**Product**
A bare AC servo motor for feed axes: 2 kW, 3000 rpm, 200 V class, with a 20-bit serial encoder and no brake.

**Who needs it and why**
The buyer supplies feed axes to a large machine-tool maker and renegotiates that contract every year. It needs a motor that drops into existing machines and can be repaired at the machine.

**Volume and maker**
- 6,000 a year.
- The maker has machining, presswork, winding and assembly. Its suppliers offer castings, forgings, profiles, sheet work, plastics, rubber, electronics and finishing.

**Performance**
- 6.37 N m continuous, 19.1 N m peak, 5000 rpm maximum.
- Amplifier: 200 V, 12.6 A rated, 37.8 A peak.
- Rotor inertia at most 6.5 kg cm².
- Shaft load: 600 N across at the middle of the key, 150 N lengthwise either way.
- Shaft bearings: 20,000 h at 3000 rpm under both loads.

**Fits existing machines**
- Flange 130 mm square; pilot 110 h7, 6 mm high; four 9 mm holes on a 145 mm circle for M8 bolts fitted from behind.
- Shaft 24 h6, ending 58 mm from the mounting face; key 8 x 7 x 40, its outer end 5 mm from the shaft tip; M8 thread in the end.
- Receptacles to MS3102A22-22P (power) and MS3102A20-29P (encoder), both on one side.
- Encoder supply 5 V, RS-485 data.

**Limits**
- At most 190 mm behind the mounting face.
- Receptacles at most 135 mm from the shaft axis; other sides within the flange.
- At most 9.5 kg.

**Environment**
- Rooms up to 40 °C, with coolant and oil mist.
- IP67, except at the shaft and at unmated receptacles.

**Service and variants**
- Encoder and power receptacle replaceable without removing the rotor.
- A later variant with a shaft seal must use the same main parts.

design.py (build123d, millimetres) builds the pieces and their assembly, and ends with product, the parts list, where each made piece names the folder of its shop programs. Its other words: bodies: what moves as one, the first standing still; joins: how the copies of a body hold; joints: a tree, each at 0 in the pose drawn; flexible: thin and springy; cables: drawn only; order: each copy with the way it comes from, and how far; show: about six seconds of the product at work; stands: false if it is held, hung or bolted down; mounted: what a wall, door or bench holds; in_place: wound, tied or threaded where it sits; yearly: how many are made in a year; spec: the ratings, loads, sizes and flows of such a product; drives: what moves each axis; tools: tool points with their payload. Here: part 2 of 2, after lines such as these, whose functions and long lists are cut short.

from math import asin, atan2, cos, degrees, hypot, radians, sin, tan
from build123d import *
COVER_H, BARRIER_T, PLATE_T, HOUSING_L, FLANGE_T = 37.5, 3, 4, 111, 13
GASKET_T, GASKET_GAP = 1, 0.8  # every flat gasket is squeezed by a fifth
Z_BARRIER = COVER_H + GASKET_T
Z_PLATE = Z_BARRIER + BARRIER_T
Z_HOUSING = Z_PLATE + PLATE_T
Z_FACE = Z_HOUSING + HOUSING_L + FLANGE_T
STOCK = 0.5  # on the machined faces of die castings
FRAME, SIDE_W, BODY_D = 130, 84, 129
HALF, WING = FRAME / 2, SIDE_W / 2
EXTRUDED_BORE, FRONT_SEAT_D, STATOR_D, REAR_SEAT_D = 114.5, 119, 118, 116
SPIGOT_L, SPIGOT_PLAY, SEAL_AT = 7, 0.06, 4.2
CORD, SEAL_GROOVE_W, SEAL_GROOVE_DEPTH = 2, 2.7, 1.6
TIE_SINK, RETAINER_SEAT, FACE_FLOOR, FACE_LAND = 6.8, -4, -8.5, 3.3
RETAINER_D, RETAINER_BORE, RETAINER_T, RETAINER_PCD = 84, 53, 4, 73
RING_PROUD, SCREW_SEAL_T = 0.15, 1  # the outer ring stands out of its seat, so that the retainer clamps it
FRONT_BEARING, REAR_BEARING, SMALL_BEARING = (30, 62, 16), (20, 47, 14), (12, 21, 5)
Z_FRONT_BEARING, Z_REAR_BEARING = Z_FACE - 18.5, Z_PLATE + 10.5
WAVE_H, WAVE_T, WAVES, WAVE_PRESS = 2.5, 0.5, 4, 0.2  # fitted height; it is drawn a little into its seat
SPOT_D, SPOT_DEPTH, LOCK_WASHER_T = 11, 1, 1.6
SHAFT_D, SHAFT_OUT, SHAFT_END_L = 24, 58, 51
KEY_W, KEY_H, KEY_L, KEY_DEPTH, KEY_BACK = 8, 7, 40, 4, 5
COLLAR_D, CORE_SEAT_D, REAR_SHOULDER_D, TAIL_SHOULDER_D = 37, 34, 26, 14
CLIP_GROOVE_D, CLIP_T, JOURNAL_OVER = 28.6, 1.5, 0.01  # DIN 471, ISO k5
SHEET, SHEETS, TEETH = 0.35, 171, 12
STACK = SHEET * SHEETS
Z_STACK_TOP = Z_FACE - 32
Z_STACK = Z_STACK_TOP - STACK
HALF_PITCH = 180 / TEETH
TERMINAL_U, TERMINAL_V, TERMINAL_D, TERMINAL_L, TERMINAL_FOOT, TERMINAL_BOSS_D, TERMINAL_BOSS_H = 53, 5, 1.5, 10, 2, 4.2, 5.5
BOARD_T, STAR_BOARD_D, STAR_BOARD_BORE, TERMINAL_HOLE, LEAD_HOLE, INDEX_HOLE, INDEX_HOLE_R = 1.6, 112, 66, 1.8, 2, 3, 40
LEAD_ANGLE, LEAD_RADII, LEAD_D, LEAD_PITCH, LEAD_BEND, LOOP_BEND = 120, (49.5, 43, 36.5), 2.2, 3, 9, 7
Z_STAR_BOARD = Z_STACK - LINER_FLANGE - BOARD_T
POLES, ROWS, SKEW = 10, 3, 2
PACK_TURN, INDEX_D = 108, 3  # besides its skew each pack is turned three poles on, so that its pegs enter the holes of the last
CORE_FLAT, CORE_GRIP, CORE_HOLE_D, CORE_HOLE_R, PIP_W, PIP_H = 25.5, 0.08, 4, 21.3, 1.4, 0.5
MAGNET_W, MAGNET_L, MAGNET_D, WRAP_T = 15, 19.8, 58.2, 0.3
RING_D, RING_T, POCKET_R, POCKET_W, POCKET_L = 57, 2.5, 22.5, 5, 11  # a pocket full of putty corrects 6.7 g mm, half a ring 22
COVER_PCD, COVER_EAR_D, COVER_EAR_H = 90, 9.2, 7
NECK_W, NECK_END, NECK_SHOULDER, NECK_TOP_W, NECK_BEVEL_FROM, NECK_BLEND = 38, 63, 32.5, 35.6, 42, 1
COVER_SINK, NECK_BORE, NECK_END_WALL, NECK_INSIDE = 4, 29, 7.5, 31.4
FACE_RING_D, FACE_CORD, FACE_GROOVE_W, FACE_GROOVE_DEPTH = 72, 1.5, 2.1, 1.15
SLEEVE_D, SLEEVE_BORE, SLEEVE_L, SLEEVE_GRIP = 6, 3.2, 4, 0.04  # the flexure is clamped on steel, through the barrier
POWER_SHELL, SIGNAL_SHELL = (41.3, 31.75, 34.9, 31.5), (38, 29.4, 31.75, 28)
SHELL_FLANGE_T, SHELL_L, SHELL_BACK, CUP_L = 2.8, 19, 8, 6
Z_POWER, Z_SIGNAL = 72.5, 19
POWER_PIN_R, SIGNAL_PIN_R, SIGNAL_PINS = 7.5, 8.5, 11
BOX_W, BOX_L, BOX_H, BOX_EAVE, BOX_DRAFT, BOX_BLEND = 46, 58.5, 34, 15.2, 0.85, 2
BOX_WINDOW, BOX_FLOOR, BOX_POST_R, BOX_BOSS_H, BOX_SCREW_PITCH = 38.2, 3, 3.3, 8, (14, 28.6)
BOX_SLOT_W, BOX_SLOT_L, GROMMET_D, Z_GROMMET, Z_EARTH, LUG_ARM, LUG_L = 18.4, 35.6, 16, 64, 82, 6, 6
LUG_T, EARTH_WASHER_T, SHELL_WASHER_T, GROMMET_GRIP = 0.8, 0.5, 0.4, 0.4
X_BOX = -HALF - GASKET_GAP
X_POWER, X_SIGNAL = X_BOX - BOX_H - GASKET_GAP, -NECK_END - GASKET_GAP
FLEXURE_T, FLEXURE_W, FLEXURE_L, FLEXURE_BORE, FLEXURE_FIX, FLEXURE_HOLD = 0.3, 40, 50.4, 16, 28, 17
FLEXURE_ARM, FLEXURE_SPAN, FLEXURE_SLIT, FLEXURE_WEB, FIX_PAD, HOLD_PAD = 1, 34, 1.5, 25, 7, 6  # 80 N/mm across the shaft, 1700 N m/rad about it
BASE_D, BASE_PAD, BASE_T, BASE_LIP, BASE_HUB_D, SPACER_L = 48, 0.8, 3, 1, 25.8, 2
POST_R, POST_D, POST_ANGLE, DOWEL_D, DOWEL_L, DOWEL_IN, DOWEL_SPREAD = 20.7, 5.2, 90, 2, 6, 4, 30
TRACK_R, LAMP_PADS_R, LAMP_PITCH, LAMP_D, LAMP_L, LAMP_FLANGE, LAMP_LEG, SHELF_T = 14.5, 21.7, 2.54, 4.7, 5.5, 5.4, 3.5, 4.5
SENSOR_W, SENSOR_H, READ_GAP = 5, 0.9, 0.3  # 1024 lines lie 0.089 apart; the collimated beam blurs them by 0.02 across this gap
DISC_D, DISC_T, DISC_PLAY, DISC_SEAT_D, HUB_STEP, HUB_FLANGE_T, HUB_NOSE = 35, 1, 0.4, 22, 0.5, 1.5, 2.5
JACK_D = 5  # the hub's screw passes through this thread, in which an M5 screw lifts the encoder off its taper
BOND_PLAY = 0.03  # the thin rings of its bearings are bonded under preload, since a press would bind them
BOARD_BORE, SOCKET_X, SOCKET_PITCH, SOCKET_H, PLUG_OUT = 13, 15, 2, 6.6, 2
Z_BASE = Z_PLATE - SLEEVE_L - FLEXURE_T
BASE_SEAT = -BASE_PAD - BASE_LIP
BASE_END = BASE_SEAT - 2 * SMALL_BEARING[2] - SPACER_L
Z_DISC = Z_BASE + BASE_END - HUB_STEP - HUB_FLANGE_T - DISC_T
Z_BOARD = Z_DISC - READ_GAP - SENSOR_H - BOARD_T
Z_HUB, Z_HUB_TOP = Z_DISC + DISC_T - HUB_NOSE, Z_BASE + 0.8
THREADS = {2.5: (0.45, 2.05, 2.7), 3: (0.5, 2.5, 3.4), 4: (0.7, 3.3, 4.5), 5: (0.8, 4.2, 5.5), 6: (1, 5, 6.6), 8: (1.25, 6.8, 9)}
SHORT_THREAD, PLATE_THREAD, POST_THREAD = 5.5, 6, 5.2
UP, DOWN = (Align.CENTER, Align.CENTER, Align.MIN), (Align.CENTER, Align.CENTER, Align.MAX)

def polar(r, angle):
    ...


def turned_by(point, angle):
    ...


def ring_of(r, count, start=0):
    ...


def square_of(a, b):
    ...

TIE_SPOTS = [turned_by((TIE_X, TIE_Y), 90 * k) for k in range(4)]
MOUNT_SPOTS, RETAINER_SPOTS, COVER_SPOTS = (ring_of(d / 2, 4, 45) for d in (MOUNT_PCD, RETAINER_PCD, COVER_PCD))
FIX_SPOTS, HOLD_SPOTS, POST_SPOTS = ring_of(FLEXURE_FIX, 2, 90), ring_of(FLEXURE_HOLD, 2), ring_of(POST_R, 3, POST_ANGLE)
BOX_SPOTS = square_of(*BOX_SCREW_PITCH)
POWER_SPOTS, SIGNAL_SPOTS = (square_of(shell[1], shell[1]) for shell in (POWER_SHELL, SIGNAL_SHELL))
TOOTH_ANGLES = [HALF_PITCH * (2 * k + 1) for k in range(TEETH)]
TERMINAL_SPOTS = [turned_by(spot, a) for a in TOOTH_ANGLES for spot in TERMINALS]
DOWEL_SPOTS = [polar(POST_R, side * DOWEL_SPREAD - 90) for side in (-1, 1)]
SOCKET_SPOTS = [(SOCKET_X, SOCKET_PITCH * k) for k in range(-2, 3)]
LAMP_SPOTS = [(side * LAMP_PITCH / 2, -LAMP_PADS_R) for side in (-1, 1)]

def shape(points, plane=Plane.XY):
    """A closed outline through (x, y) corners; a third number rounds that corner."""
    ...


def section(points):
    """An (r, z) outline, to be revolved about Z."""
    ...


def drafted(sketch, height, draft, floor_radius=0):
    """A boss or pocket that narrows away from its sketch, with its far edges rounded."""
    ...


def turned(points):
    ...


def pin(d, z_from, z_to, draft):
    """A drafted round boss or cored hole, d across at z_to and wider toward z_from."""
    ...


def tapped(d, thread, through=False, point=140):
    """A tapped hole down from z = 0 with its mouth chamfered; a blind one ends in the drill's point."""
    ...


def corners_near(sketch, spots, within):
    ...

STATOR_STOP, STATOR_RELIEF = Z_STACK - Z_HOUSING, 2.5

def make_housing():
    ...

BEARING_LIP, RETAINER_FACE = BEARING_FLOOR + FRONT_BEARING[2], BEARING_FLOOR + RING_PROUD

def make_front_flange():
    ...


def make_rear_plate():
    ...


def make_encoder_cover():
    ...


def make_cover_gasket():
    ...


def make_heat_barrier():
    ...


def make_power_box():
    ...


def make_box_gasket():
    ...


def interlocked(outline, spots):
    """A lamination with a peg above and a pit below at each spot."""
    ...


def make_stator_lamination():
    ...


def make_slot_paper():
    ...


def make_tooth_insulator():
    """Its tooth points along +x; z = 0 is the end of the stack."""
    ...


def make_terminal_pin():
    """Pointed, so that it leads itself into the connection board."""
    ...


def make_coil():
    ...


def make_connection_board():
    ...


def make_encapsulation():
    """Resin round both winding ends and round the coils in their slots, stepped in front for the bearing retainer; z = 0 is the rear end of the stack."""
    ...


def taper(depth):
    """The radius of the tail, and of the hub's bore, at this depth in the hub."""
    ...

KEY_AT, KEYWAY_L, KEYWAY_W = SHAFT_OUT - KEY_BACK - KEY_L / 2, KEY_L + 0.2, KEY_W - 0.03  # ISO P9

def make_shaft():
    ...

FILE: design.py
def core_outline():
    """Ten flats for the magnets, the first facing +x, with a pip at each corner that locates them."""
    half = 180 / POLES
    foot = (CORE_FLAT - PIP_W / 2 * sin(radians(half))) / cos(radians(half))
    pip = [(foot, -PIP_W / 2), (foot + PIP_H, -PIP_W / 2, 0.2), (foot + PIP_H, PIP_W / 2, 0.2), (foot, PIP_W / 2)]
    return [turned_by(p, half * (2 * k + 1)) for k in range(POLES) for p in pip]


def skew(row):
    return SKEW * (row - (ROWS - 1) / 2)


def pack_angle(row):
    return skew(row) + PACK_TURN * row


# Each pack goes onto the key of the stacking mandrel by another of its three bore notches, which sets its skew
CORE_BORE, KEY_ANGLE = CORE_SEAT_D - CORE_GRIP, 180 / POLES
CORE_NOTCHES, RING_NOTCH = [polar(CORE_BORE / 2, KEY_ANGLE - pack_angle(row)) for row in range(ROWS)], polar(CORE_BORE / 2, KEY_ANGLE)
CORE_HOLES, CORE_LOCKS = (ring_of(CORE_HOLE_R, POLES // 2, start) for start in (0, 360 / POLES))


def make_rotor_lamination():
    with BuildSketch() as outline:
        add(shape(core_outline()))
        Circle(CORE_BORE / 2, mode=Mode.SUBTRACT)
        for spots, d in ((CORE_HOLES, CORE_HOLE_D), (CORE_NOTCHES, INDEX_D)):
            with Locations(*spots):
                Circle(d / 2, mode=Mode.SUBTRACT)
    return interlocked(outline.sketch, CORE_LOCKS)


def make_balance_ring():
    with BuildPart() as ring:
        with BuildSketch():
            Circle(RING_D / 2)
            Circle(CORE_BORE / 2, mode=Mode.SUBTRACT)
            with Locations(RING_NOTCH):
                Circle(INDEX_D / 2, mode=Mode.SUBTRACT)
            with PolarLocations(POCKET_R, POLES):
                SlotOverall(POCKET_L, POCKET_W, rotation=90, mode=Mode.SUBTRACT)
        extrude(amount=RING_T)
    return ring.part


def make_magnet():
    with BuildPart() as magnet:
        with BuildSketch():
            Circle(MAGNET_D / 2)
            with Locations((CORE_FLAT, 0)):
                Rectangle(MAGNET_D, MAGNET_W, align=(Align.MIN, Align.CENTER), mode=Mode.INTERSECT)
        extrude(amount=MAGNET_L / 2, both=True)
    return magnet.part


def tube(bore, outside, length, edge=0):
    with BuildPart() as ring:
        Cylinder(outside / 2, length, align=UP)
        Hole(bore / 2)
        if edge:
            chamfer(ring.edges().filter_by(GeomType.CIRCLE), edge)
    return ring.part


def make_rotor_wrap():
    return tube(MAGNET_D, MAGNET_D + 2 * WRAP_T, STACK)


def make_balance_putty():
    with BuildPart() as putty:
        with BuildSketch():
            SlotOverall(POCKET_L, POCKET_W, rotation=90)
        extrude(amount=RING_T)
    return putty.part


def make_bearing_retainer():
    with BuildPart() as retainer:
        add(tube(RETAINER_BORE, RETAINER_D, RETAINER_T))
        with Locations(*[(x, y, RETAINER_T) for x, y in RETAINER_SPOTS]):
            add(tapped(4, RETAINER_T, through=True), mode=Mode.SUBTRACT)
    return retainer.part


# ---------------------------------------------------------------- encoder

SMALL_R, POST_END, SHELF_TOP = (SMALL_BEARING[1] + BOND_PLAY) / 2, Z_BOARD + BOARD_T - Z_BASE, BASE_END + SHELF_T
BASE_BORE = [(SMALL_R + 0.4, BASE_END), (SMALL_R, BASE_END + 0.4), (SMALL_R, BASE_SEAT, 0.25), (SMALL_R - 1.2, BASE_SEAT), (SMALL_R - 1.2, 0)]
HOLD_THREAD, LAMP_HOLE, LAMP_SEAT, DOWEL_DRILL = 5.5, LAMP_D + 0.05, LAMP_FLANGE + 0.2, DOWEL_D - 0.2


def lamp_notch():
    """The way down to the lamp's shelf, and out for its wires."""
    with BuildSketch(Plane.XY.offset(-BASE_PAD)) as notch:
        with Locations((0, -BASE_HUB_D / 2 + 0.8)):
            RectangleRounded(10.4, 16, 1.5, align=(Align.CENTER, Align.MAX))
    return drafted(notch.sketch, SHELF_TOP + STOCK + BASE_PAD, 3)


def base_casting():
    """z = 0 on the pads that the flexure is screwed to."""
    under, end = -BASE_PAD - BASE_T, BASE_END - STOCK
    with BuildPart() as casting:
        add(pin(BASE_D - 0.3, -BASE_PAD, under, 3))
        add(pin(BASE_HUB_D, under, end, 1.6))
        with BuildSketch(Plane.XY.offset(SHELF_TOP + STOCK), mode=Mode.PRIVATE) as shelf:
            with Locations((0, -TRACK_R + 3)):
                SlotCenterToCenter(6, 8.4, rotation=90)
        add(drafted(shelf.sketch, end - SHELF_TOP - STOCK, 2.5))
        add(lamp_notch(), mode=Mode.SUBTRACT)
        with Locations(*POST_SPOTS, *DOWEL_SPOTS):
            add(pin(POST_D, under, POST_END - STOCK, 1.3))
        with Locations(*HOLD_SPOTS):
            add(pin(6, -BASE_PAD, 0, 10))
            add(pin(6, under, -HOLD_THREAD, 5))
        revolve(section([(0, end), (SMALL_R - 0.25, end), (SMALL_R - 0.85, BASE_SEAT - STOCK), (SMALL_R - 1.6, BASE_SEAT - STOCK), (SMALL_R - 1.8, 0), (0, 0)]), Axis.Z, mode=Mode.SUBTRACT)
    return casting.part


def make_encoder_base():
    with BuildPart() as base:
        add(base_casting())
        split(bisect_by=Plane.XY.offset(POST_END), keep=Keep.TOP)
        with Locations((0, 0, BASE_END)):
            Cylinder(POST_R - POST_D / 2 - 0.6, 2, align=DOWN, mode=Mode.SUBTRACT)
        revolve(section([(0, BASE_END), *BASE_BORE, (0, 0)]), Axis.Z, mode=Mode.SUBTRACT)
        with Locations((0, -TRACK_R)):
            CounterBoreHole(LAMP_HOLE / 2, LAMP_SEAT / 2, -SHELF_TOP)
        with Locations(*[(x, y, POST_END) for x, y in DOWEL_SPOTS]):
            r, drilled = DOWEL_D / 2, DOWEL_DRILL / 2
            add(turned([(0, 0), (r + 0.3, 0), (r, 0.3), (r, DOWEL_IN), (drilled, DOWEL_IN), (drilled, DOWEL_IN + 1), (0, DOWEL_IN + 1 + drilled / tan(radians(70)))]), mode=Mode.SUBTRACT)
        with Locations(*[Pos(x, y, POST_END) * Rot(180, 0, 0) for x, y in POST_SPOTS]):
            add(tapped(2.5, POST_THREAD), mode=Mode.SUBTRACT)
        with Locations(*HOLD_SPOTS):
            add(tapped(2.5, HOLD_THREAD, through=True), mode=Mode.SUBTRACT)
    return base.part


HUB_L, HUB_R, HUB_FLOOR = Z_HUB_TOP - Z_HUB, (SMALL_BEARING[0] - BOND_PLAY) / 2, 3
HUB_SHOULDER = HUB_NOSE + HUB_FLANGE_T + HUB_STEP
HUB_TOP = [(HUB_R - 0.3, HUB_L), (HUB_R, HUB_L - 0.5), (HUB_R, HUB_SHOULDER, 0.25), (HUB_R + 1.1, HUB_SHOULDER), (HUB_R + 1.1, HUB_SHOULDER - HUB_STEP, 0.25), (DISC_SEAT_D / 2, HUB_SHOULDER - HUB_STEP)]
DISC_PILOT_R = (SMALL_BEARING[0] - DISC_PLAY) / 2
HUB_UNDER = [(DISC_PILOT_R - 0.3, 0), (DISC_PILOT_R, 0.3), (DISC_PILOT_R, HUB_NOSE, 0.25), (DISC_SEAT_D / 2, HUB_NOSE)]
HUB_BORE = [(taper(0) + 0.3, HUB_L), (taper(0.3), HUB_L - 0.3), (taper(HUB_L - HUB_FLOOR), HUB_FLOOR, 0.25), (THREADS[JACK_D][1] / 2, HUB_FLOOR)]


def make_encoder_hub():
    with BuildPart() as hub:
        revolve(section([*HUB_TOP, *HUB_UNDER[::-1], (THREADS[JACK_D][1] / 2, 0), *HUB_BORE[::-1]]), Axis.Z)
        with Locations(Rot(180, 0, 0)):
            add(tapped(JACK_D, HUB_FLOOR, through=True), mode=Mode.SUBTRACT)
    return hub.part


SPACER_BORE, SPACER_D = 18.5, SMALL_BEARING[1] - 0.1


def make_encoder_spacer():
    return tube(SPACER_BORE, SPACER_D, SPACER_L)


def flexure_window():
    """Frees the two arms beside a pad of the encoder's base; they run along y and give along x."""
    with BuildSketch() as window:
        with Locations((FLEXURE_WEB / 2, 0)):
            Rectangle((FLEXURE_W - FLEXURE_WEB) / 2 - FLEXURE_ARM, FLEXURE_SPAN, align=(Align.MIN, Align.CENTER))
        with Locations((FLEXURE_HOLD + HOLD_PAD / 2, 0)):
            SlotCenterToCenter(HOLD_PAD, HOLD_PAD, mode=Mode.SUBTRACT)
        fillet([v for v in window.vertices() if abs(v.X - FLEXURE_HOLD) > 0.01 and v.Y], 0.8)
    return window.sketch


SLIT_Y = (FLEXURE_L - FLEXURE_SLIT) / 2 - FLEXURE_ARM  # each slit frees the two arms beside a fixed pad; they run along x and give along y


def flexure_outline():
    with BuildSketch() as outline:
        RectangleRounded(FLEXURE_W, FLEXURE_L, 3)
        SlotCenterToCenter(2 * FLEXURE_FIX, FIX_PAD, rotation=90)
        fillet(corners_near(outline, square_of(FIX_PAD, FLEXURE_L), 0.1), 0.8)
    return outline.sketch


def make_encoder_flexure():
    with BuildPart() as flexure:
        with BuildSketch():
            add(flexure_outline())
            Circle(FLEXURE_BORE / 2, mode=Mode.SUBTRACT)
            with PolarLocations(0, 2):
                add(flexure_window(), mode=Mode.SUBTRACT)
            with Locations((0, SLIT_Y), (0, -SLIT_Y)):
                SlotOverall(FLEXURE_SPAN, FLEXURE_SLIT, mode=Mode.SUBTRACT)
            for spots, d in ((FIX_SPOTS, 3), (HOLD_SPOTS, 2.5)):
                with Locations(*spots):
                    Circle(THREADS[d][2] / 2, mode=Mode.SUBTRACT)
        extrude(amount=FLEXURE_T)
    return flexure.part


DOWEL_HOLE = DOWEL_D + 0.05


def make_encoder_board():
    with BuildPart() as board:
        Cylinder(BASE_D / 2, BOARD_T, align=UP)
        Hole(BOARD_BORE / 2)
        for spots, d in ((POST_SPOTS, THREADS[2.5][2]), (DOWEL_SPOTS, DOWEL_HOLE), (LAMP_SPOTS, 1)):
            with Locations(*spots):
                Hole(d / 2)
    return board.part


def make_encoder_disc():
    return tube(SMALL_BEARING[0], DISC_D, DISC_T, 0.2)


def make_encoder_lamp():
    """A TO-46 can whose flange lies on z = 0; it shines down through its collimating lens."""
    r, can = LAMP_D / 2, 1 - LAMP_L
    with BuildPart() as lamp:
        with BuildSketch(Plane.XZ):
            with BuildLine():
                Polyline((0, -LAMP_L), (0, 0.4), (LAMP_FLANGE / 2, 0.4), (LAMP_FLANGE / 2, 0), (r, 0), (r, can), (r - 0.35, can))
                TangentArc((0, -LAMP_L), (r - 0.35, can), tangent=(1, 0))
            make_face()
        revolve(axis=Axis.Z)
        with Locations((-LAMP_PITCH / 2, 0, 0), (LAMP_PITCH / 2, 0, 0)):
            Cylinder(0.23, LAMP_LEG, align=UP)
    return lamp.part


def make_encoder_sensor():
    with BuildPart() as sensor:
        Box(SENSOR_W, SENSOR_W, SENSOR_H, align=UP)
    return sensor.part


def make_encoder_socket():
    """JST B5B-PH-SM4-TB, surface-mounted, hanging from z = 0; the slot in its wall keys the plug."""
    with BuildPart() as socket:
        Box(5, 13.95, SOCKET_H, align=DOWN)
        with Locations((0, 0, -1.5)):
            Box(3.5, 10.9, SOCKET_H, align=DOWN, mode=Mode.SUBTRACT)
            Box(3, 7, SOCKET_H, align=(Align.MIN, Align.CENTER, Align.MAX), mode=Mode.SUBTRACT)
        with GridLocations(1, SOCKET_PITCH, 1, 5):
            Box(4.5, 0.5, 0.5, align=(Align.MIN, Align.CENTER, Align.MAX))
    return socket.part


def make_encoder_plug():
    """JST PHR-5, seated in its socket."""
    with BuildPart() as plug:
        with Locations((0, 0, -1.5)):
            Box(3.54, 10.94, SOCKET_H + PLUG_OUT - 1.5, align=DOWN)
            Box(2.25, 6.9, SOCKET_H + PLUG_OUT - 1.5, align=(Align.MIN, Align.CENTER, Align.MAX))
        with Locations((0, 0, -SOCKET_H)):
            Box(4.5, 11.8, PLUG_OUT, align=DOWN)
    return plug.part


# ---------------------------------------------------------------- bought parts

POWER_PINS = ring_of(POWER_PIN_R, 4, 45)
SIGNAL_RING = ring_of(SIGNAL_PIN_R, SIGNAL_PINS, 180)


def receptacle(shell, pins, pin_d, cup_d):
    flange, spacing, thread, back = shell
    front, pitch = SHELL_FLANGE_T + SHELL_L, 25.4 / 18
    crests = [(thread / 2 - deep, front - pitch * (k + along)) for k in range(10, 0, -1) for deep, along in ((0.75, 0.4), (0, 0.1), (0, -0.1), (0.75, -0.4))]  # UNEF thread as rings
    with BuildPart() as part:
        with BuildSketch():
            RectangleRounded(flange, flange, 4)
            with Locations(*square_of(spacing, spacing)):
                Circle(1.6, mode=Mode.SUBTRACT)
        extrude(amount=SHELL_FLANGE_T)
        revolve(section([(0, -SHELL_BACK), (back / 2, -SHELL_BACK, 0.8), (back / 2, 1), (thread / 2 - 1, 1), (thread / 2 - 1, SHELL_FLANGE_T + 4), *crests,
                         (thread / 2 - 1, front), (thread / 2 - 2.4, front), (thread / 2 - 2.4, 5), (0, 5)]), Axis.Z)
        with Locations((thread / 2 - 2.8, 0, 5)):  # the key that turns the plug the right way
            Box(1.6, 2.4, front - 6, align=UP)
        with Locations(*[(x, y, 5) for x, y in pins]):
            Cylinder(pin_d / 2, 11, align=UP)
        with Locations(*[(x, y, -SHELL_BACK) for x, y in pins]):
            Cylinder(cup_d / 2, CUP_L, align=DOWN)
    return part.part


def make_power_receptacle():
    return receptacle(POWER_SHELL, POWER_PINS, 3.6, 5)


def make_encoder_receptacle():
    return receptacle(SIGNAL_SHELL, SIGNAL_RING + ring_of(SIGNAL_PIN_R / 2, 5) + [(0, 0)], 1.6, 2.4)


def flange_gasket(shell):
    with BuildPart() as gasket:
        with BuildSketch():
            RectangleRounded(shell[0], shell[0], 4)
            Circle(shell[3] / 2 + 0.2, mode=Mode.SUBTRACT)
            with Locations(*square_of(shell[1], shell[1])):
                Circle(1.7, mode=Mode.SUBTRACT)
        extrude(amount=GASKET_T)
    return gasket.part


def make_grommet():
    wall, r = HALF - REAR_SEAT_D / 2, GROMMET_D / 2
    with BuildPart() as grommet:
        revolve(section([(r - 1, 1.5, 0.5), (r + 0.9, 1.5), (r + 0.9, 0), (r + GROMMET_GRIP / 2, 0), (r + GROMMET_GRIP / 2, 1 - wall), (r - 0.3, 0.2 - wall), (r - 1, 0.2 - wall)]), Axis.Z)
    return grommet.part


def make_dowel():
    """ISO 2338 m6."""
    r = DOWEL_D / 2 + 0.005
    return turned([(0, 0), (r - 0.2, 0), (r, 0.2), (r, DOWEL_L - 0.2), (r - 0.2, DOWEL_L), (0, DOWEL_L)])


def make_earth_lug():
    with BuildPart() as lug:
        with BuildSketch():
            Circle(4)
            Rectangle(LUG_ARM + 1, 4, align=(Align.MAX, Align.CENTER))
            Circle(2.15, mode=Mode.SUBTRACT)
        extrude(amount=LUG_T)
        with Locations((-LUG_ARM, 0)):
            Cylinder(1.9, LUG_L, align=UP)
    return lug.part


def make_rating_label():
    with BuildPart() as label:
        with BuildSketch():
            RectangleRounded(30, 44, 2)
        extrude(amount=0.2)
    return label.part


def make_key():
    with BuildPart() as key:
        with BuildSketch():
            SlotOverall(KEY_L, KEY_W, rotation=90)
        extrude(amount=KEY_H)
        chamfer(key.edges().filter_by(Axis.Z, reverse=True), 0.3)
    return key.part


def make_circlip():
    r = CLIP_GROOVE_D / 2
    with BuildPart() as clip:
        with BuildSketch():
            with Locations((-0.9, 0)):
                Circle(r + 2.6)
            with Locations((r + 2.3, 3.2), (r + 2.3, -3.2)):
                Circle(2.6)
                Circle(1, mode=Mode.SUBTRACT)
            Circle(r, mode=Mode.SUBTRACT)
            Rectangle(2 * r, 1.6, align=(Align.MIN, Align.CENTER), mode=Mode.SUBTRACT)
        extrude(amount=CLIP_T)
    return clip.part


def make_wave_washer():
    rise = (WAVE_H + WAVE_PRESS - WAVE_T) / 2
    rims = [Edge.make_spline([Vector(*polar(r, a), rise * (1 - cos(radians(WAVES * a)))) for a in range(0, 360, 9)], periodic=True) for r in (20, 23)]
    with BuildPart() as washer:
        add(Solid.extrude(Face.make_surface_from_curves(*rims), (0, 0, WAVE_T)))
    return washer.part


def make_lock_washer():
    with BuildPart() as washer:
        add(tube(6.1, 9.9, LOCK_WASHER_T))
        Box(6, 0.6, 2 * LOCK_WASHER_T, align=(Align.MIN, Align.CENTER, Align.CENTER), mode=Mode.SUBTRACT)
    return washer.part


def bearing_rings(size, inner_d, edge):
    bore, outside, width = size
    return tube(bore, inner_d, width, edge), tube(inner_d + 0.4, outside, width, edge)


def o_ring(bore, cord):
    with BuildPart() as ring:
        Torus((bore + cord) / 2, cord / 2)
    return ring.part


def cap_screw(d, length, knurled=False):
    """ISO 4762."""
    head, socket = {3: (5.5, 2.5), 4: (7, 3), 6: (10, 5)}[d]
    tip = 0.1 * d if d > 4 else 0.12 * d
    with BuildPart() as screw:
        revolve(section([(0, -length), (d / 2 - tip, -length), (d / 2, tip - length), (d / 2, 0), (head / 2, 0), (head / 2, 0.9 * d), (0.45 * head, d), (0, d)]), Axis.Z)
        with BuildSketch(Plane.XY.offset(d)):
            RegularPolygon(socket / 2, 6, major_radius=False)
        extrude(amount=-0.55 * d, mode=Mode.SUBTRACT)
        if knurled:
            with BuildSketch(Plane.XY.offset(1)):
                with PolarLocations(head / 2, 36):
                    Rectangle(0.3, 0.3, rotation=45)
            extrude(amount=d, mode=Mode.SUBTRACT)
    return screw.part


def pan_screw(d, length):
    """ISO 7045."""
    head, height = {2.5: (5, 2.1), 3: (5.6, 2.4)}[d]
    with BuildPart() as screw:
        revolve(section([(0, -length), (0.38 * d, -length), (d / 2, 0.12 * d - length), (d / 2, 0), (head / 2, 0), (head / 2, height, 0.55 * height), (0, height)]), Axis.Z)
        with BuildSketch(Plane.XY.offset(height)):
            Rectangle(d, 0.22 * d)
            Rectangle(0.22 * d, d)
        extrude(amount=-0.6 * height, mode=Mode.SUBTRACT)
    return screw.part


# ---------------------------------------------------------------- places

FLIP, SQUEEZED = Rot(180, 0, 0), Pos(0, 0, (GASKET_GAP - GASKET_T) / 2)
FRONT, REAR, SIDE = [0, 0, 1], [0, 0, -1], [-1, 0, 0]


def on_side(x, z):
    """On the connectors' side: a piece's z points away from the motor and its x toward the flange."""
    return Pos(x, 0, z) * Rot(0, -90, 0)


def at(spots, z, turn=Location()):
    return [Pos(x, y, z) * turn for x, y in spots]


def service_loop(start, cup, side, heading, level):
    """Inside the power box: up from start, round a level loop to the left (1) or right (-1), and up into a contact.

    The loop lets the receptacle come 25 out of its box. Places are across the box; level is the height above the housing.
    """
    place = lambda spot, height, way=None: ["frame", [-HALF - height, spot.Y, Z_POWER + spot.X], [0, way.Y, way.X] if way else SIDE]
    way, normal, end = Vector(polar(1, heading)), Vector(polar(1, heading + 90 * side)), Vector(cup)
    first = Vector(start) + way * LOOP_BEND
    radius = ((end - first).length ** 2 - LOOP_BEND ** 2) / (2 * (end - first).dot(normal))
    centre, begin = first + normal * radius, heading - 90 * side
    sweep = (side * (degrees(atan2((end - centre).Y, (end - centre).X)) - begin) - degrees(atan2(LOOP_BEND, radius))) % 360
    angles = [begin + side * sweep * k / 3 for k in range(4)]
    loop = [place(centre + Vector(polar(radius, a)), level, Vector(polar(1, a + 90 * side))) for a in angles]
    return [place(Vector(start), level - LOOP_BEND), *loop, place(end, CUP_HEIGHT)]


CUP_HEIGHT, Z_LEADS = -X_POWER - SHELL_BACK - CUP_L - HALF, Z_GROMMET - 3.6
PHASE_LOOPS = [(POWER_PINS[3], -1, 50, 9.5), (POWER_PINS[2], -1, 70, 14.5), (POWER_PINS[0], 1, 290, 12)]
EARTH_LOOP = (POWER_PINS[1], -1, 255, 14.5)


def phase_lead(radius, y, loop):
    """Out of the connection board, a short way round behind the resin, through the grommet and into the box."""
    leave = 180 - degrees(asin((y + LEAD_BEND) / (radius + LEAD_BEND)))
    round_at = lambda angle, z: ["frame", [*polar(radius, angle), z], [*polar(1, angle + 90), 0]]
    return [["frame", [*polar(radius, LEAD_ANGLE), Z_STAR_BOARD], REAR], round_at(LEAD_ANGLE + degrees(LEAD_BEND / radius), Z_STAR_BOARD - LEAD_BEND), round_at(leave, Z_LEADS),
            ["frame", [polar(radius + LEAD_BEND, leave)[0], y, Z_LEADS], SIDE], *service_loop((Z_LEADS - Z_POWER, y), *loop)]


def earth_lead():
    return [["frame", [-HALF - LUG_L, 0, Z_EARTH - LUG_ARM], SIDE], *service_loop((Z_EARTH - LUG_ARM - Z_POWER, 0), *EARTH_LOOP)]


def signal_wire(y, cup):
    """Out of the plug, in a slack wave over the floor of the cover, up into its neck, to its solder cup; the cover can be held 60 off while it is plugged."""
    plug, bend, step, swing = Z_BOARD - SOCKET_H - PLUG_OUT, 4, 10, 12
    x, z = SOCKET_X - bend, plug - bend
    course = [(0, 0, 180), (1, 1, 90), (2, 2, 180), (3, 1, 270), (4, 0, 180)]
    floor = [["frame", [x - step * along + polar(y, way - 90)[0], swing * out + polar(y, way - 90)[1], z], [*polar(1, way), 0]] for along, out, way in course]
    return [["frame", [SOCKET_X, y, plug], REAR], *floor, ["frame", [X_SIGNAL + SHELL_BACK + CUP_L, cup[1], Z_SIGNAL + cup[0]], SIDE]]


def lamp_wire(x):
    leg, bend = Z_BASE + SHELF_TOP + LAMP_LEG, (LAMP_PADS_R - TRACK_R) / 2
    return [["frame", [x, -TRACK_R, leg], [0, 0, 1]], ["frame", [x, -TRACK_R - bend, leg + bend], [0, -1, 0]], ["frame", [x, -LAMP_PADS_R, leg], [0, 0, -1]],
            ["frame", [x, -LAMP_PADS_R, Z_BOARD + BOARD_T], [0, 0, -1]]]


if __name__ == "__main__":
    stator_sheet, rotor_sheet, insulator, coil, magnet = make_stator_lamination(), make_rotor_lamination(), make_tooth_insulator(), make_coil(), make_magnet()
    balance_ring, putty, lock_washer, washer = make_balance_ring(), make_balance_putty(), make_lock_washer(), tube(3.2, 7, 0.5)
    front_inner, front_outer = bearing_rings(FRONT_BEARING, 40, 0.6)
    rear_inner, rear_outer = bearing_rings(REAR_BEARING, 28.6, 0.3)
    small_inner, small_outer = bearing_rings(SMALL_BEARING, 14.9, 0.2)
    flange_screw, plate_screw, retainer_screw = cap_screw(6, 20, True), cap_screw(6, 16, True), cap_screw(4, 20)
    box_screw, cover_screw, screw_seal = cap_screw(4, 10), cap_screw(3, 12), tube(4.1, 7, SCREW_SEAL_T)
    receptacle_screw, flexure_screw, base_screw, board_screw = pan_screw(3, 8), pan_screw(3, 10), pan_screw(2.5, 5), pan_screw(2.5, 6)
    paper, terminal_pin, dowel, sleeve, shell_washer = make_slot_paper(), make_terminal_pin(), make_dowel(), tube(SLEEVE_BORE, SLEEVE_D, SLEEVE_L, 0.15), tube(3.2, 6, SHELL_WASHER_T)
    small_bearings = [Pos(0, 0, Z_BASE + BASE_END + k * (SMALL_BEARING[2] + SPACER_L)) for k in (1, 0)]
    ring_heights = (Z_STACK_TOP, Z_STACK - RING_T)
    assembly = Compound(children=[
        Pos(0, 0, Z_HOUSING) * make_housing(),  # Housing-1
        Pos(0, 0, Z_FACE) * make_front_flange(),  # Front flange-1
        Pos(0, 0, Z_PLATE) * make_rear_plate(),  # Rear plate-1
        Pos(0, 0, 0) * make_encoder_cover(),  # Encoder cover-1
        on_side(X_BOX, Z_POWER) * make_power_box(),  # Power box-1
        *[Pos(0, 0, Z_STACK + SHEET * k) * stator_sheet for k in range(SHEETS)],  # Stator lamination
        *[Pos(0, 0, Z_STACK) * Rot(0, 0, a - HALF_PITCH) * paper for a in TOOTH_ANGLES],  # Slot paper
        *[Rot(0, 0, a) * end * insulator for end in (Pos(0, 0, Z_STACK_TOP), Pos(0, 0, Z_STACK) * FLIP) for a in TOOTH_ANGLES],  # Tooth insulator
        *[place * terminal_pin for place in at(TERMINAL_SPOTS, Z_STACK - TERMINAL_FOOT, FLIP)],  # Terminal pin
        *[Pos(0, 0, Z_STACK) * Rot(0, 0, a) * coil for a in TOOTH_ANGLES],  # Coil
        Pos(0, 0, Z_STAR_BOARD) * make_connection_board(),  # Connection board-1
        Pos(0, 0, Z_STACK) * make_encapsulation(),  # Encapsulation-1
        Pos(0, 0, Z_FACE) * make_shaft(),  # Shaft-1
        Pos(0, KEY_DEPTH - SHAFT_D / 2, Z_FACE + KEY_AT) * Rot(90, 0, 0) * make_key(),  # Key-1
        *[Pos(0, 0, Z_STACK_TOP - SHEET * (k + 1)) * Rot(0, 0, pack_angle(k * ROWS // SHEETS)) * rotor_sheet for k in range(SHEETS)],  # Rotor lamination
        *[Pos(0, 0, z) * balance_ring for z in ring_heights],  # Balance ring
        *[Pos(*polar(POCKET_R, 180 * k), z) * putty for k, z in enumerate(ring_heights)],  # Balance putty
        *[Pos(0, 0, Z_STACK_TOP - STACK * (row + 0.5) / ROWS) * Rot(0, 0, skew(row) + 360 * k / POLES) * magnet for row in range(ROWS) for k in range(POLES)],  # Magnet
        Pos(0, 0, Z_STACK) * make_rotor_wrap(),  # Rotor wrap-1
        Pos(0, 0, Z_FRONT_BEARING) * front_inner,  # Front bearing inner-1
        Pos(0, 0, Z_FRONT_BEARING) * front_outer,  # Front bearing outer-1
        Pos(0, 0, Z_FACE + BEARING_LIP) * make_circlip(),  # Circlip-1
        Pos(0, 0, Z_FRONT_BEARING - RETAINER_T) * make_bearing_retainer(),  # Bearing retainer-1
        *[place * screw_seal for place in at(RETAINER_SPOTS, Z_FACE + RETAINER_SEAT)],  # Screw seal
        *[place * retainer_screw for place in at(RETAINER_SPOTS, Z_FACE + RETAINER_SEAT + SCREW_SEAL_T)],  # Retainer screw
        Pos(0, 0, Z_REAR_BEARING) * rear_inner,  # Rear bearing inner-1
        Pos(0, 0, Z_REAR_BEARING) * rear_outer,  # Rear bearing outer-1
        Pos(0, 0, Z_REAR_BEARING - WAVE_H - WAVE_PRESS) * make_wave_washer(),  # Wave washer-1
        Pos(0, 0, Z_FACE - FLANGE_T - SEAL_AT) * o_ring(FRONT_SEAT_D - 2 * CORD, CORD),  # Front O-ring-1
        Pos(0, 0, Z_HOUSING + SEAL_AT) * o_ring(REAR_SEAT_D - 2 * CORD, CORD),  # Rear O-ring-1
        *[place * flange_screw for place in at(TIE_SPOTS, Z_FACE - TIE_SINK)],  # Flange screw
        *[place * lock_washer for place in at(TIE_SPOTS, Z_PLATE + SPOT_DEPTH, FLIP)],  # Lock washer
        *[place * plate_screw for place in at(TIE_SPOTS, Z_PLATE + SPOT_DEPTH - LOCK_WASHER_T, FLIP)],  # Plate screw
        on_side(-HALF, Z_GROMMET) * make_grommet(),  # Grommet-1
        on_side(-HALF, Z_EARTH) * make_earth_lug(),  # Earth lug-1
        on_side(-HALF - LUG_T, Z_EARTH) * tube(4.3, 8, EARTH_WASHER_T),  # Earth washer-1
        on_side(-HALF - LUG_T - EARTH_WASHER_T, Z_EARTH) * cap_screw(4, 6),  # Earth screw-1
        on_side(-HALF, Z_POWER) * SQUEEZED * make_box_gasket(),  # Box gasket-1

        *[on_side(X_BOX, Z_POWER) * place * box_screw for place in at(BOX_SPOTS, BOX_FLOOR)],  # Box screw
        on_side(X_BOX - BOX_H, Z_POWER) * SQUEEZED * flange_gasket(POWER_SHELL),  # Power receptacle gasket-1
        on_side(X_POWER, Z_POWER) * make_power_receptacle(),  # Power receptacle-1
        *[on_side(X_POWER, Z_POWER) * place * shell_washer for place in at(POWER_SPOTS, SHELL_FLANGE_T)],  # Shell washer
        *[on_side(X_POWER, Z_POWER) * place * receptacle_screw for place in at(POWER_SPOTS, SHELL_FLANGE_T + SHELL_WASHER_T)],  # Receptacle screw
        on_side(-HALF, Z_POWER + BOX_L) * make_rating_label(),  # Rating label-1
        Pos(0, 0, Z_BARRIER) * make_heat_barrier(),  # Heat barrier-1
        Pos(0, 0, Z_PLATE - FACE_GROOVE_DEPTH / 2) * o_ring(FACE_RING_D, FACE_CORD),  # Barrier O-ring-1
        *[place * sleeve for place in at(FIX_SPOTS, Z_PLATE - SLEEVE_L)],  # Flexure sleeve
        Pos(0, 0, Z_BASE) * make_encoder_flexure(),  # Encoder flexure-1
        *[place * washer for place in at(FIX_SPOTS, Z_BASE, FLIP)],  # Flexure washer
        *[place * flexure_screw for place in at(FIX_SPOTS, Z_BASE - 0.5, FLIP)],  # Flexure screw
        *[place * base_screw for place in at(HOLD_SPOTS, Z_BASE + FLEXURE_T)],  # Base screw
        Pos(0, 0, Z_BASE) * make_encoder_base(),  # Encoder base-1
        *[place * small_inner for place in small_bearings],  # Encoder bearing inner
        *[place * small_outer for place in small_bearings],  # Encoder bearing outer
        Pos(0, 0, Z_BASE + BASE_END + SMALL_BEARING[2]) * make_encoder_spacer(),  # Encoder spacer-1
        Pos(0, 0, Z_HUB) * make_encoder_hub(),  # Encoder hub-1
        Pos(0, 0, Z_DISC) * make_encoder_disc(),  # Encoder disc-1
        Pos(0, 0, Z_HUB) * FLIP * cap_screw(4, 12),  # Hub screw-1
        Pos(0, -TRACK_R, Z_BASE + SHELF_TOP) * make_encoder_lamp(),  # Encoder lamp-1
        Pos(0, 0, Z_BOARD) * make_encoder_board(),  # Encoder board-1
        Pos(0, -TRACK_R, Z_BOARD + BOARD_T) * make_encoder_sensor(),  # Encoder sensor-1
        *[place * dowel for place in at(DOWEL_SPOTS, Z_BOARD + BOARD_T + DOWEL_IN - DOWEL_L)],  # Board dowel
        *[place * board_screw for place in at(POST_SPOTS, Z_BOARD, FLIP)],  # Board screw
        Pos(SOCKET_X, 0, Z_BOARD) * make_encoder_socket(),  # Encoder socket-1
        Pos(SOCKET_X, 0, Z_BOARD) * make_encoder_plug(),  # Encoder plug-1
        Pos(0, 0, COVER_H) * make_cover_gasket(),  # Cover gasket-1
        *[place * cover_screw for place in at(COVER_SPOTS, COVER_H - COVER_EAR_H + COVER_SINK, FLIP)],  # Cover screw
        on_side(-NECK_END, Z_SIGNAL) * SQUEEZED * flange_gasket(SIGNAL_SHELL),  # Encoder receptacle gasket-1
        on_side(X_SIGNAL, Z_SIGNAL) * make_encoder_receptacle(),  # Encoder receptacle-1
        *[on_side(X_SIGNAL, Z_SIGNAL) * place * receptacle_screw for place in at(SIGNAL_SPOTS, SHELL_FLANGE_T)],  # Receptacle screw
    ])


def copies(name, last, first=1):
    return [f"{name}-{k}" for k in range(first, last + 1)]


def put(names, way, travel):
    return {"put": [names] if isinstance(names, str) else names, "from": way, "travel": travel}


def made(folder, material, finish, **more):
    return {"folder": folder, "material": material, "finish": finish, **more}


BLACK = "#161616 gloss paint"  # the pilot, the mounting face, all seats and threads, the box's feet and the spots under them and under the earth lug are masked and stay bright
STATOR_SHEETS, ROTOR_SHEETS, COILS, MAGNETS = copies("Stator lamination", SHEETS), copies("Rotor lamination", SHEETS), copies("Coil", TEETH), copies("Magnet", POLES * ROWS)
PACKS = [ROTOR_SHEETS[row * SHEETS // ROWS:(row + 1) * SHEETS // ROWS] for row in range(ROWS)]
TERMINAL_PINS = copies("Terminal pin", 2 * TEETH)
SIGNAL_CUPS = [SIGNAL_RING[k] for k in (2, 1, 0, -1, -2)]

product = {
    "name": "AC servo motor, 2 kW, 130 flange",
    "yearly": 6000,
    "pieces": {
        "Housing": made("housing", "aluminium 6063-T6", BLACK),
        "Front flange": made("front_flange", "aluminium A380", BLACK),
        "Rear plate": made("rear_plate", "aluminium A380", BLACK),
        "Encoder cover": made("encoder_cover", "aluminium A380", BLACK),
        "Power box": made("power_box", "aluminium A380", BLACK),
        "Stator lamination": made("stator_lamination", "electrical steel M270-35A", "steel"),
        "Tooth insulator": made("tooth_insulator", "PPS-GF40", "#b9a98a plastic"),
        "Connection board": made("connection_board", "FR4", "green plastic"),
        "Shaft": made("shaft", "steel C45", "steel"),
        "Rotor lamination": made("rotor_lamination", "electrical steel M270-35A", "steel"),
        "Balance ring": made("balance_ring", "stainless steel 304", "stainless steel"),
        "Bearing retainer": made("bearing_retainer", "mild steel S235", "zinc steel"),
        "Heat barrier": made("heat_barrier", "PBT-GF30 V0", "#2a2a2a plastic"),
        "Encoder flexure": made("encoder_flexure", "stainless spring steel 301", "stainless steel", flexible=True),
        "Encoder base": made("encoder_base", "aluminium A380", "aluminium"),
        "Encoder hub": made("encoder_hub", "brass C360", "brass"),
        "Encoder spacer": made("encoder_spacer", "brass C360", "brass"),
        "Encoder board": made("encoder_board", "FR4", "green plastic"),
        "Cover gasket": made("cover_gasket", "rubber NBR", "black rubber"),
        "Box gasket": made("box_gasket", "rubber NBR", "black rubber"),
        "Slot paper": {"bought": "aramid insulating paper 0.25 x 60, class H, off the roll", "material": "aramid paper", "finish": "#e6dcc0 plastic", "grams": 0.9},
        "Coil": {"bought": "enamelled copper winding wire 0.75 mm class F, two passes of 40 turns in parallel, 0.125 ohm", "material": "copper", "finish": "copper", "grams": 53},
        "Terminal pin": {"bought": "pointed terminal pin 1.5 x 10 with a knurled foot, tinned brass, 20 A", "material": "brass", "finish": "tin", "grams": 0.14},
        "Encapsulation": {"bought": "two-part filled epoxy potting resin, class F", "material": "epoxy", "finish": "#ddd8c8 plastic", "grams": 350},
        "Magnet": {"bought": "NdFeB N40SH loaf magnet 19.8 x 15 x 3.6, 150 C, nickel plated", "material": "neodymium", "finish": "nickel", "grams": 7.3},
        "Rotor wrap": {"bought": "aramid tape, wound wet with epoxy resin", "material": "aramid fabric", "finish": "#c2a84e plastic", "grams": 4.5},
        "Balance putty": {"bought": "two-part epoxy resin for balancing", "material": "epoxy", "finish": "#c8501e plastic", "grams": 0.3},
        # Each bearing is drawn as two plain rings, without its balls and seals
        "Front bearing inner": {"bought": "deep-groove ball bearing 6206-2RS C3 30 x 62 x 16", "material": "bearing steel 100Cr6", "finish": "steel", "grams": 55},
        "Front bearing outer": {"bought": "deep-groove ball bearing 6206-2RS C3 30 x 62 x 16", "material": "bearing steel 100Cr6", "finish": "steel", "grams": 145},
        "Rear bearing inner": {"bought": "deep-groove ball bearing 6204-2RS C3 20 x 47 x 14", "material": "bearing steel 100Cr6", "finish": "steel", "grams": 30},
        "Rear bearing outer": {"bought": "deep-groove ball bearing 6204-2RS C3 20 x 47 x 14", "material": "bearing steel 100Cr6", "finish": "steel", "grams": 76},
        "Encoder bearing inner": {"bought": "BEARING 6801"},
        "Encoder bearing outer": {"bought": "BEARING 6801"},
        "Key": {"bought": "parallel key DIN 6885 A 8 x 7 x 40", "material": "steel C45", "finish": "steel", "grams": 17},
        "Circlip": {"bought": "circlip DIN 471 30 x 1.5", "material": "spring steel", "finish": "blackened steel", "grams": 3.3, "flexible": True},
        "Wave washer": {"bought": "wave spring washer 46 x 40 x 0.5, four waves, free height 3.6, 130 N at 2.5", "material": "spring steel", "finish": "blackened steel", "grams": 1.6, "flexible": True},
        "Lock washer": {"bought": "spring lock washer DIN 7980 M6", "material": "spring steel", "finish": "zinc steel", "grams": 0.6},  # drawn pressed flat
        "Front O-ring": {"bought": "ORING 115x2"},
        "Rear O-ring": {"bought": "ORING 112x2"},
        "Barrier O-ring": {"bought": "ORING 72x1.5"},
        "Flange screw": {"bought": "ISO4762 M6x20", "finish": "zinc steel"},
        "Plate screw": {"bought": "ISO4762 M6x16", "finish": "zinc steel"},
        "Retainer screw": {"bought": "ISO4762 M4x20", "finish": "zinc steel"},
        "Box screw": {"bought": "ISO4762 M4x10", "finish": "zinc steel"},
        "Earth screw": {"bought": "ISO4762 M4x6", "finish": "zinc steel"},
        "Hub screw": {"bought": "ISO4762 M4x12", "finish": "zinc steel"},
        "Cover screw": {"bought": "ISO4762 M3x12", "finish": "zinc steel"},
        "Receptacle screw": {"bought": "ISO7045 M3x8", "finish": "zinc steel"},
        "Flexure screw": {"bought": "ISO7045 M3x10", "finish": "zinc steel"},
        "Flexure washer": {"bought": "ISO7089 M3", "finish": "zinc steel"},
        "Base screw": {"bought": "ISO7045 M2.5x5", "finish": "zinc steel"},
        "Board screw": {"bought": "ISO7045 M2.5x6", "finish": "zinc steel"},
        "Grommet": {"bought": "push-in silicone cable bush for a 16 hole", "material": "silicone", "finish": "black rubber", "grams": 0.6},
        "Flexure sleeve": {"bought": "knurled compression limiter 6 x 3.2 x 4, stainless steel", "material": "stainless steel 303", "finish": "stainless steel", "grams": 0.6},
        "Board dowel": {"bought": "ISO2338 2x6"},
        "Screw seal": {"bought": "bonded seal 4.1 x 7 x 1, steel with a nitrile lip", "material": "steel", "finish": "zinc steel", "grams": 0.2},
        "Earth washer": {"bought": "serrated lock washer DIN 6798 A 4.3", "material": "spring steel", "finish": "zinc steel", "grams": 0.1},  # drawn without its teeth
        "Shell washer": {"bought": "serrated lock washer DIN 6798 A 3.2", "material": "spring steel", "finish": "zinc steel", "grams": 0.05},  # likewise
        "Earth lug": {"bought": "angled ring terminal M4, 2 mm2, tinned copper", "material": "copper", "finish": "tin", "grams": 1},
        "Power receptacle": {"bought": "receptacle MS3102A22-22P pattern, 4 snap-in crimp pins, 46 A 500 V, earth pin bonded to the shell", "material": "aluminium", "finish": "#3d3d35 paint", "grams": 52},
        "Encoder receptacle": {"bought": "receptacle MS3102A20-29P, 17 pins", "material": "aluminium", "finish": "#3d3d35 paint", "grams": 42},
        "Power receptacle gasket": {"bought": "flange gasket for MS3102 shell 22", "material": "rubber NBR", "finish": "black rubber", "grams": 0.5},
        "Encoder receptacle gasket": {"bought": "flange gasket for MS3102 shell 20", "material": "rubber NBR", "finish": "black rubber", "grams": 0.5},
        "Encoder disc": {"bought": "glass code disc 35 x 12 x 1, chrome tracks of 1024, 1023 and 992 lines on its rear face", "material": "glass", "finish": "clear", "grams": 2.1},
        "Encoder lamp": {"bought": "point-source infrared LED iC-TL85, TO-46 can with collimating lens, 850 nm, 20 mA, 0.03 W", "material": "steel", "finish": "nickel", "grams": 0.3},
        "Encoder sensor": {"bought": "phased-array encoder sensor iC-PN3324, optoQFN 5 x 5 x 0.9, reticle on the chip, 5 V", "material": "epoxy", "finish": "black plastic", "grams": 0.07},
        "Encoder socket": {"bought": "surface-mount header JST B5B-PH-SM4-TB, 5 pins", "material": "PA6", "finish": "white plastic", "grams": 0.3},
        "Encoder plug": {"bought": "plug JST PHR-5 with crimp contacts", "material": "PA6", "finish": "white plastic", "grams": 0.3},
        "Rating label": {"bought": "self-adhesive polyester label 44 x 30", "material": "PET", "finish": "#c8c8c8 plastic", "grams": 0.3},
    },
    "bodies": {
        "frame": ["Housing-1"],
        "rotor": ["Shaft-1", "Key-1", *ROTOR_SHEETS, *MAGNETS, *copies("Balance ring", 2), *copies("Balance putty", 2), "Rotor wrap-1", "Circlip-1", "Front bearing inner-1", "Rear bearing inner-1",
                  *copies("Encoder bearing inner", 2), "Encoder hub-1", "Encoder disc-1", "Hub screw-1"],
    },
    "joins": [
        *[[*pair, "weld"] for pair in zip(STATOR_SHEETS, STATOR_SHEETS[1:])],  # six laser seams, in the notches on the back of the stack
        *[[sheet, "Housing-1", "press"] for sheet in STATOR_SHEETS[int(STATOR_RELIEF / SHEET):]],  # shrunk in; the first few lie in the relief at the shoulder
        *[[sheet, "Shaft-1", "press"] for sheet in ROTOR_SHEETS + copies("Balance ring", 2)],  # on a knurl, which is drawn plain
        *[[*pair, "press"] for pack in PACKS for pair in zip(pack, pack[1:])],  # peg in pit
        *[[name, f"Tooth insulator-{TEETH + 1 + k // 2}", "press"] for k, name in enumerate(TERMINAL_PINS)],  # the knurl cuts 0.1 into the boss; it is drawn plain
        *[[name, other, "solder"] for k, name in enumerate(TERMINAL_PINS) for other in (COILS[k // 2], "Connection board-1")],
        *[[name, "Encapsulation-1", "glue"] for name in COILS + copies("Slot paper", TEETH) + copies("Tooth insulator", 2 * TEETH) + ["Connection board-1", STATOR_SHEETS[0], STATOR_SHEETS[-1]]],
        # Each magnet's main bond is to the 57 laminations under it
        *[[*pair, "glue"] for pair in zip(["Balance ring-1"] * POLES + MAGNETS, MAGNETS + ["Balance ring-2"] * POLES)],
        *[[magnet, "Rotor wrap-1", "glue"] for magnet in MAGNETS],
        *[[f"Balance putty-{k}", f"Balance ring-{k}", "glue"] for k in (1, 2)],
        ["Key-1", "Shaft-1", "press"], ["Front bearing inner-1", "Shaft-1", "press"], ["Rear bearing inner-1", "Shaft-1", "press"],
        *[[f"Encoder bearing inner-{k}", "Encoder hub-1", "glue"] for k in (1, 2)],
        *[[f"Encoder bearing outer-{k}", "Encoder base-1", "glue"] for k in (1, 2)],
        ["Hub screw-1", "Shaft-1", "glue"],  # threadlocker, as on every screw that has no lock washer; only this one, which turns, is listed
        ["Encoder disc-1", "Encoder hub-1", "glue"], ["Encoder lamp-1", "Encoder base-1", "glue"], ["Encoder socket-1", "Encoder board-1", "solder"], ["Encoder sensor-1", "Encoder board-1", "solder"],
        *[[f"Board dowel-{k}", "Encoder base-1", "press"] for k in (1, 2)],
        *[[f"Flexure sleeve-{k}", "Heat barrier-1", "press"] for k in (1, 2)],  # likewise on a knurl
        ["Encoder plug-1", "Encoder socket-1", "press"],  # it is held by the detents of its socket
        ["Grommet-1", "Housing-1", "press"], ["Rating label-1", "Housing-1", "glue"],
    ],
    "joints": [{"name": "shaft", "type": "hinge", "on": "frame", "moves": "rotor", "at": [0, 0, Z_FACE], "axis": [0, 0, 1]}],
    "drives": [{"joint": "shaft", "by": ["Coil-1", "Magnet-1"], "rated": 6.37, "peak": 19.1, "speed": 30000, "brake": False}],
    "tools": [{"on": "Shaft-1", "at": [0, 0, Z_FACE + SHAFT_OUT], "payload_kg": 15}],
    # Power: three phases from the servo amplifier, up to 200 V, 12.6 A rated and 37.8 A for seconds, on three pins of the power
    #   receptacle (46 A each), by 2 mm2 leads to the connection board and the twelve coils; the fourth pin earths the housing.
    #   The box is earthed through its four bare feet; the shell through the fourth pin and the serrated washers under its screws.
    # Encoder: 5 V, under 0.1 A, from the amplifier, its return, an RS-485 pair and the shield, from the encoder receptacle by 0.14 mm2
    #   wires to the plug on the encoder board. The board makes 3.3 V for its chips; the sensor regulates the lamp, at about 20 mA.
    # The motor has no fuse, brake, fan or stop button: the amplifier, behind its own breaker, trips on overload and cuts the current at an emergency stop.
    # All leads have ETFE insulation. The phase leads are anchored in the potting and tied together along their sweep; the ties aren't drawn
    "cables": [
        *[{"d": LEAD_D, "finish": f"{colour} plastic", "through": phase_lead(*way)}
          for colour, *way in zip(("red", "white", "blue"), LEAD_RADII, (LEAD_PITCH, 0, -LEAD_PITCH), PHASE_LOOPS)],
        {"d": LEAD_D, "finish": "green plastic", "through": earth_lead()},
        *[{"d": 1, "finish": f"{colour} plastic", "through": signal_wire(y, cup)}
          for colour, (_, y), cup in zip(("green", "white", "blue", "black", "red"), SOCKET_SPOTS, SIGNAL_CUPS)],
        *[{"d": 0.8, "finish": f"{colour} plastic", "through": lamp_wire(x)} for colour, (x, _) in zip(("black", "red"), LAMP_SPOTS)],
    ],
    "order": [
        {"group": "stator", "steps": [
            {"put": STATOR_SHEETS[:1]},  # the die stacks the sheets of both cores as it blanks them
            *[put(sheet, FRONT, 1) for sheet in STATOR_SHEETS[1:]],
            put(copies("Slot paper", TEETH), FRONT, 65),  # cut, folded and pushed in by the inserter
            put(copies("Tooth insulator", TEETH), FRONT, 10),
            put(copies("Tooth insulator", 2 * TEETH, TEETH + 1), REAR, 10),
            put(TERMINAL_PINS, REAR, 10),
            {"put": COILS, "in_place": "wound"},  # the needle ties each pass off on the two pins
            put("Connection board-1", REAR, 10),
            {"put": ["Encapsulation-1"], "in_place": "poured"}]},
        *[{"group": f"pack {row + 1}", "steps": [{"put": pack[:1]}, *[put(sheet, REAR, 1) for sheet in pack[1:]]]} for row, pack in enumerate(PACKS)],
        {"group": "core", "steps": [  # threaded on a keyed mandrel, and pressed from it onto the shaft
            {"put": ["Balance ring-1"]},
            *[put(f"@pack {row + 1}", REAR, 5) for row in range(ROWS)],
            put("Balance ring-2", REAR, 5)]},
        {"group": "rotor", "steps": [
            {"put": ["Shaft-1"]},
            put("@core", REAR, 120),
            *[put(magnet, [*polar(1, 360 * k / POLES + skew(k // POLES)), 0], 15) for k, magnet in enumerate(MAGNETS)],
            {"put": ["Rotor wrap-1"], "in_place": "wound"},  # limp while it is wound, hard once it has cured
            {"put": copies("Balance putty", 2), "in_place": "poured"},  # pressed into whichever pockets each rotor needs
            put(["Rear bearing inner-1", "Rear bearing outer-1"], REAR, 50),
            put("Bearing retainer-1", FRONT, 80),
            put(["Front bearing inner-1", "Front bearing outer-1"], FRONT, 80),
            put("Circlip-1", FRONT, 60),
            put("Front flange-1", FRONT, 85),
            put(copies("Screw seal", 4), FRONT, 15),
            put(copies("Retainer screw", 4), FRONT, 30),
            put("Front O-ring-1", REAR, 135)]},
        {"group": "rear plate", "steps": [{"put": ["Rear plate-1"]}, put("Rear O-ring-1", FRONT, 20), put("Wave washer-1", FRONT, 20)]},
        {"group": "barrier", "steps": [{"put": ["Heat barrier-1"]}, put(copies("Flexure sleeve", 2), FRONT, 10), put("Barrier O-ring-1", FRONT, 10)]},
        {"group": "encoder board", "steps": [{"put": ["Encoder board-1"]}, put("Encoder sensor-1", FRONT, 10), put("Encoder socket-1", REAR, 10)]},
        {"group": "spindle", "steps": [
            {"put": ["Encoder hub-1"]},
            put(["Encoder bearing inner-2", "Encoder bearing outer-2"], FRONT, 20),
            put("Encoder spacer-1", FRONT, 15),
            put(["Encoder bearing inner-1", "Encoder bearing outer-1"], FRONT, 15)]},
        {"group": "encoder", "steps": [
            {"put": ["Encoder base-1"]},
            put(copies("Board dowel", 2), REAR, 10),
            put("@spindle", REAR, 25),
            put("Encoder disc-1", REAR, 10),  # nudged within its play, under a camera, until its tracks run true to 0.003; then the glue is cured by UV
            put("Encoder lamp-1", FRONT, 20),
            put("@encoder board", REAR, 10),
            put(copies("Board screw", 3), REAR, 15),
            put("Encoder flexure-1", FRONT, 10),
            put(copies("Base screw", 2), FRONT, 10)]},
        {"group": "cover", "steps": [
            {"put": ["Encoder cover-1"]},
            put("Encoder receptacle gasket-1", SIDE, 10),
            put("Encoder receptacle-1", SIDE, 20),  # wired on the bench; the plug on its sleeved harness goes in ahead of it
            put(copies("Receptacle screw", 8, 5), SIDE, 30)]},
        {"put": ["Housing-1"]},
        put("@stator", FRONT, 100),
        put(["Grommet-1", "Earth lug-1"], SIDE, 15),
        put("Earth washer-1", SIDE, 10),
        put("Earth screw-1", SIDE, 15),
        put("Box gasket-1", SIDE, 15),
        put("Power box-1", SIDE, 15),
        put(copies("Box screw", 4), SIDE, 45),
        put("Power receptacle gasket-1", SIDE, 10),
        put("Power receptacle-1", SIDE, 20),  # the pins, crimped on the leads beforehand, snap into it from behind; the slack stays in the box
        put(copies("Shell washer", 4), SIDE, 25),
        put(copies("Receptacle screw", 4), SIDE, 30),
        put("@rotor", FRONT, 140),
        put(copies("Flange screw", 4), FRONT, 30),
        put("@rear plate", REAR, 50),
        put(copies("Lock washer", 4), REAR, 10),
        put(copies("Plate screw", 4), REAR, 25),
        put("@barrier", REAR, 30),
        put("@encoder", REAR, 20),  # at any angle, since its disc is absolute within a turn; the taper holds the hub while its screw is tightened
        put("Hub screw-1", REAR, 25),  # tightened to 1.2 N m; more would swell the hub inside its bearings
        put(copies("Flexure washer", 2), REAR, 30),
        put(copies("Flexure screw", 2), REAR, 40),
        put("Cover gasket-1", REAR, 35),
        put("Encoder plug-1", REAR, 10),
        put("@cover", REAR, 35),
        put(copies("Cover screw", 4), REAR, 50),  # tightened crosswise to 0.3 N m, which sinks the bead into the gasket; more would bend the ears
        # Phasing: direct current from U to V and W pulls the rotor onto a pole, and the encoder stores the angle that it then reads as its zero
        put("Rating label-1", SIDE, 10),
        put("Key-1", [0, -1, 0], 15),
    ],
    "show": [{"move": {"shaft": 90}, "seconds": 0.8}, {"move": {"shaft": 180}, "seconds": 0.8}, {"move": {"shaft": -180}, "seconds": 1.4},
             {"move": {"shaft": 1080}, "seconds": 3, "steady": True}],
    "stands": False,
    "mounted": ["Front flange-1"],
    "spec": {
        "grams": 8200, "size": [None, FRAME, Z_FACE + SHAFT_OUT], "volts": 200, "watts": 2000,  # watts at the shaft
        "ip": 67,  # except where the shaft comes out and at receptacles without a plug
        "mates": [["Front flange-1", "PCD 145"], ["Shaft-1", "M8"]],
        "loads": [{"on": "Shaft-1", "newtons": 600, "way": [1, 0, 0], "at": [0, 0, Z_FACE + KEY_AT]},
                  {"on": "Shaft-1", "newtons": 150, "way": [0, 0, -1], "at": [0, 0, Z_FACE + SHAFT_OUT]},
                  {"joint": "shaft", "newton_metres": 19.1}],
    },
}
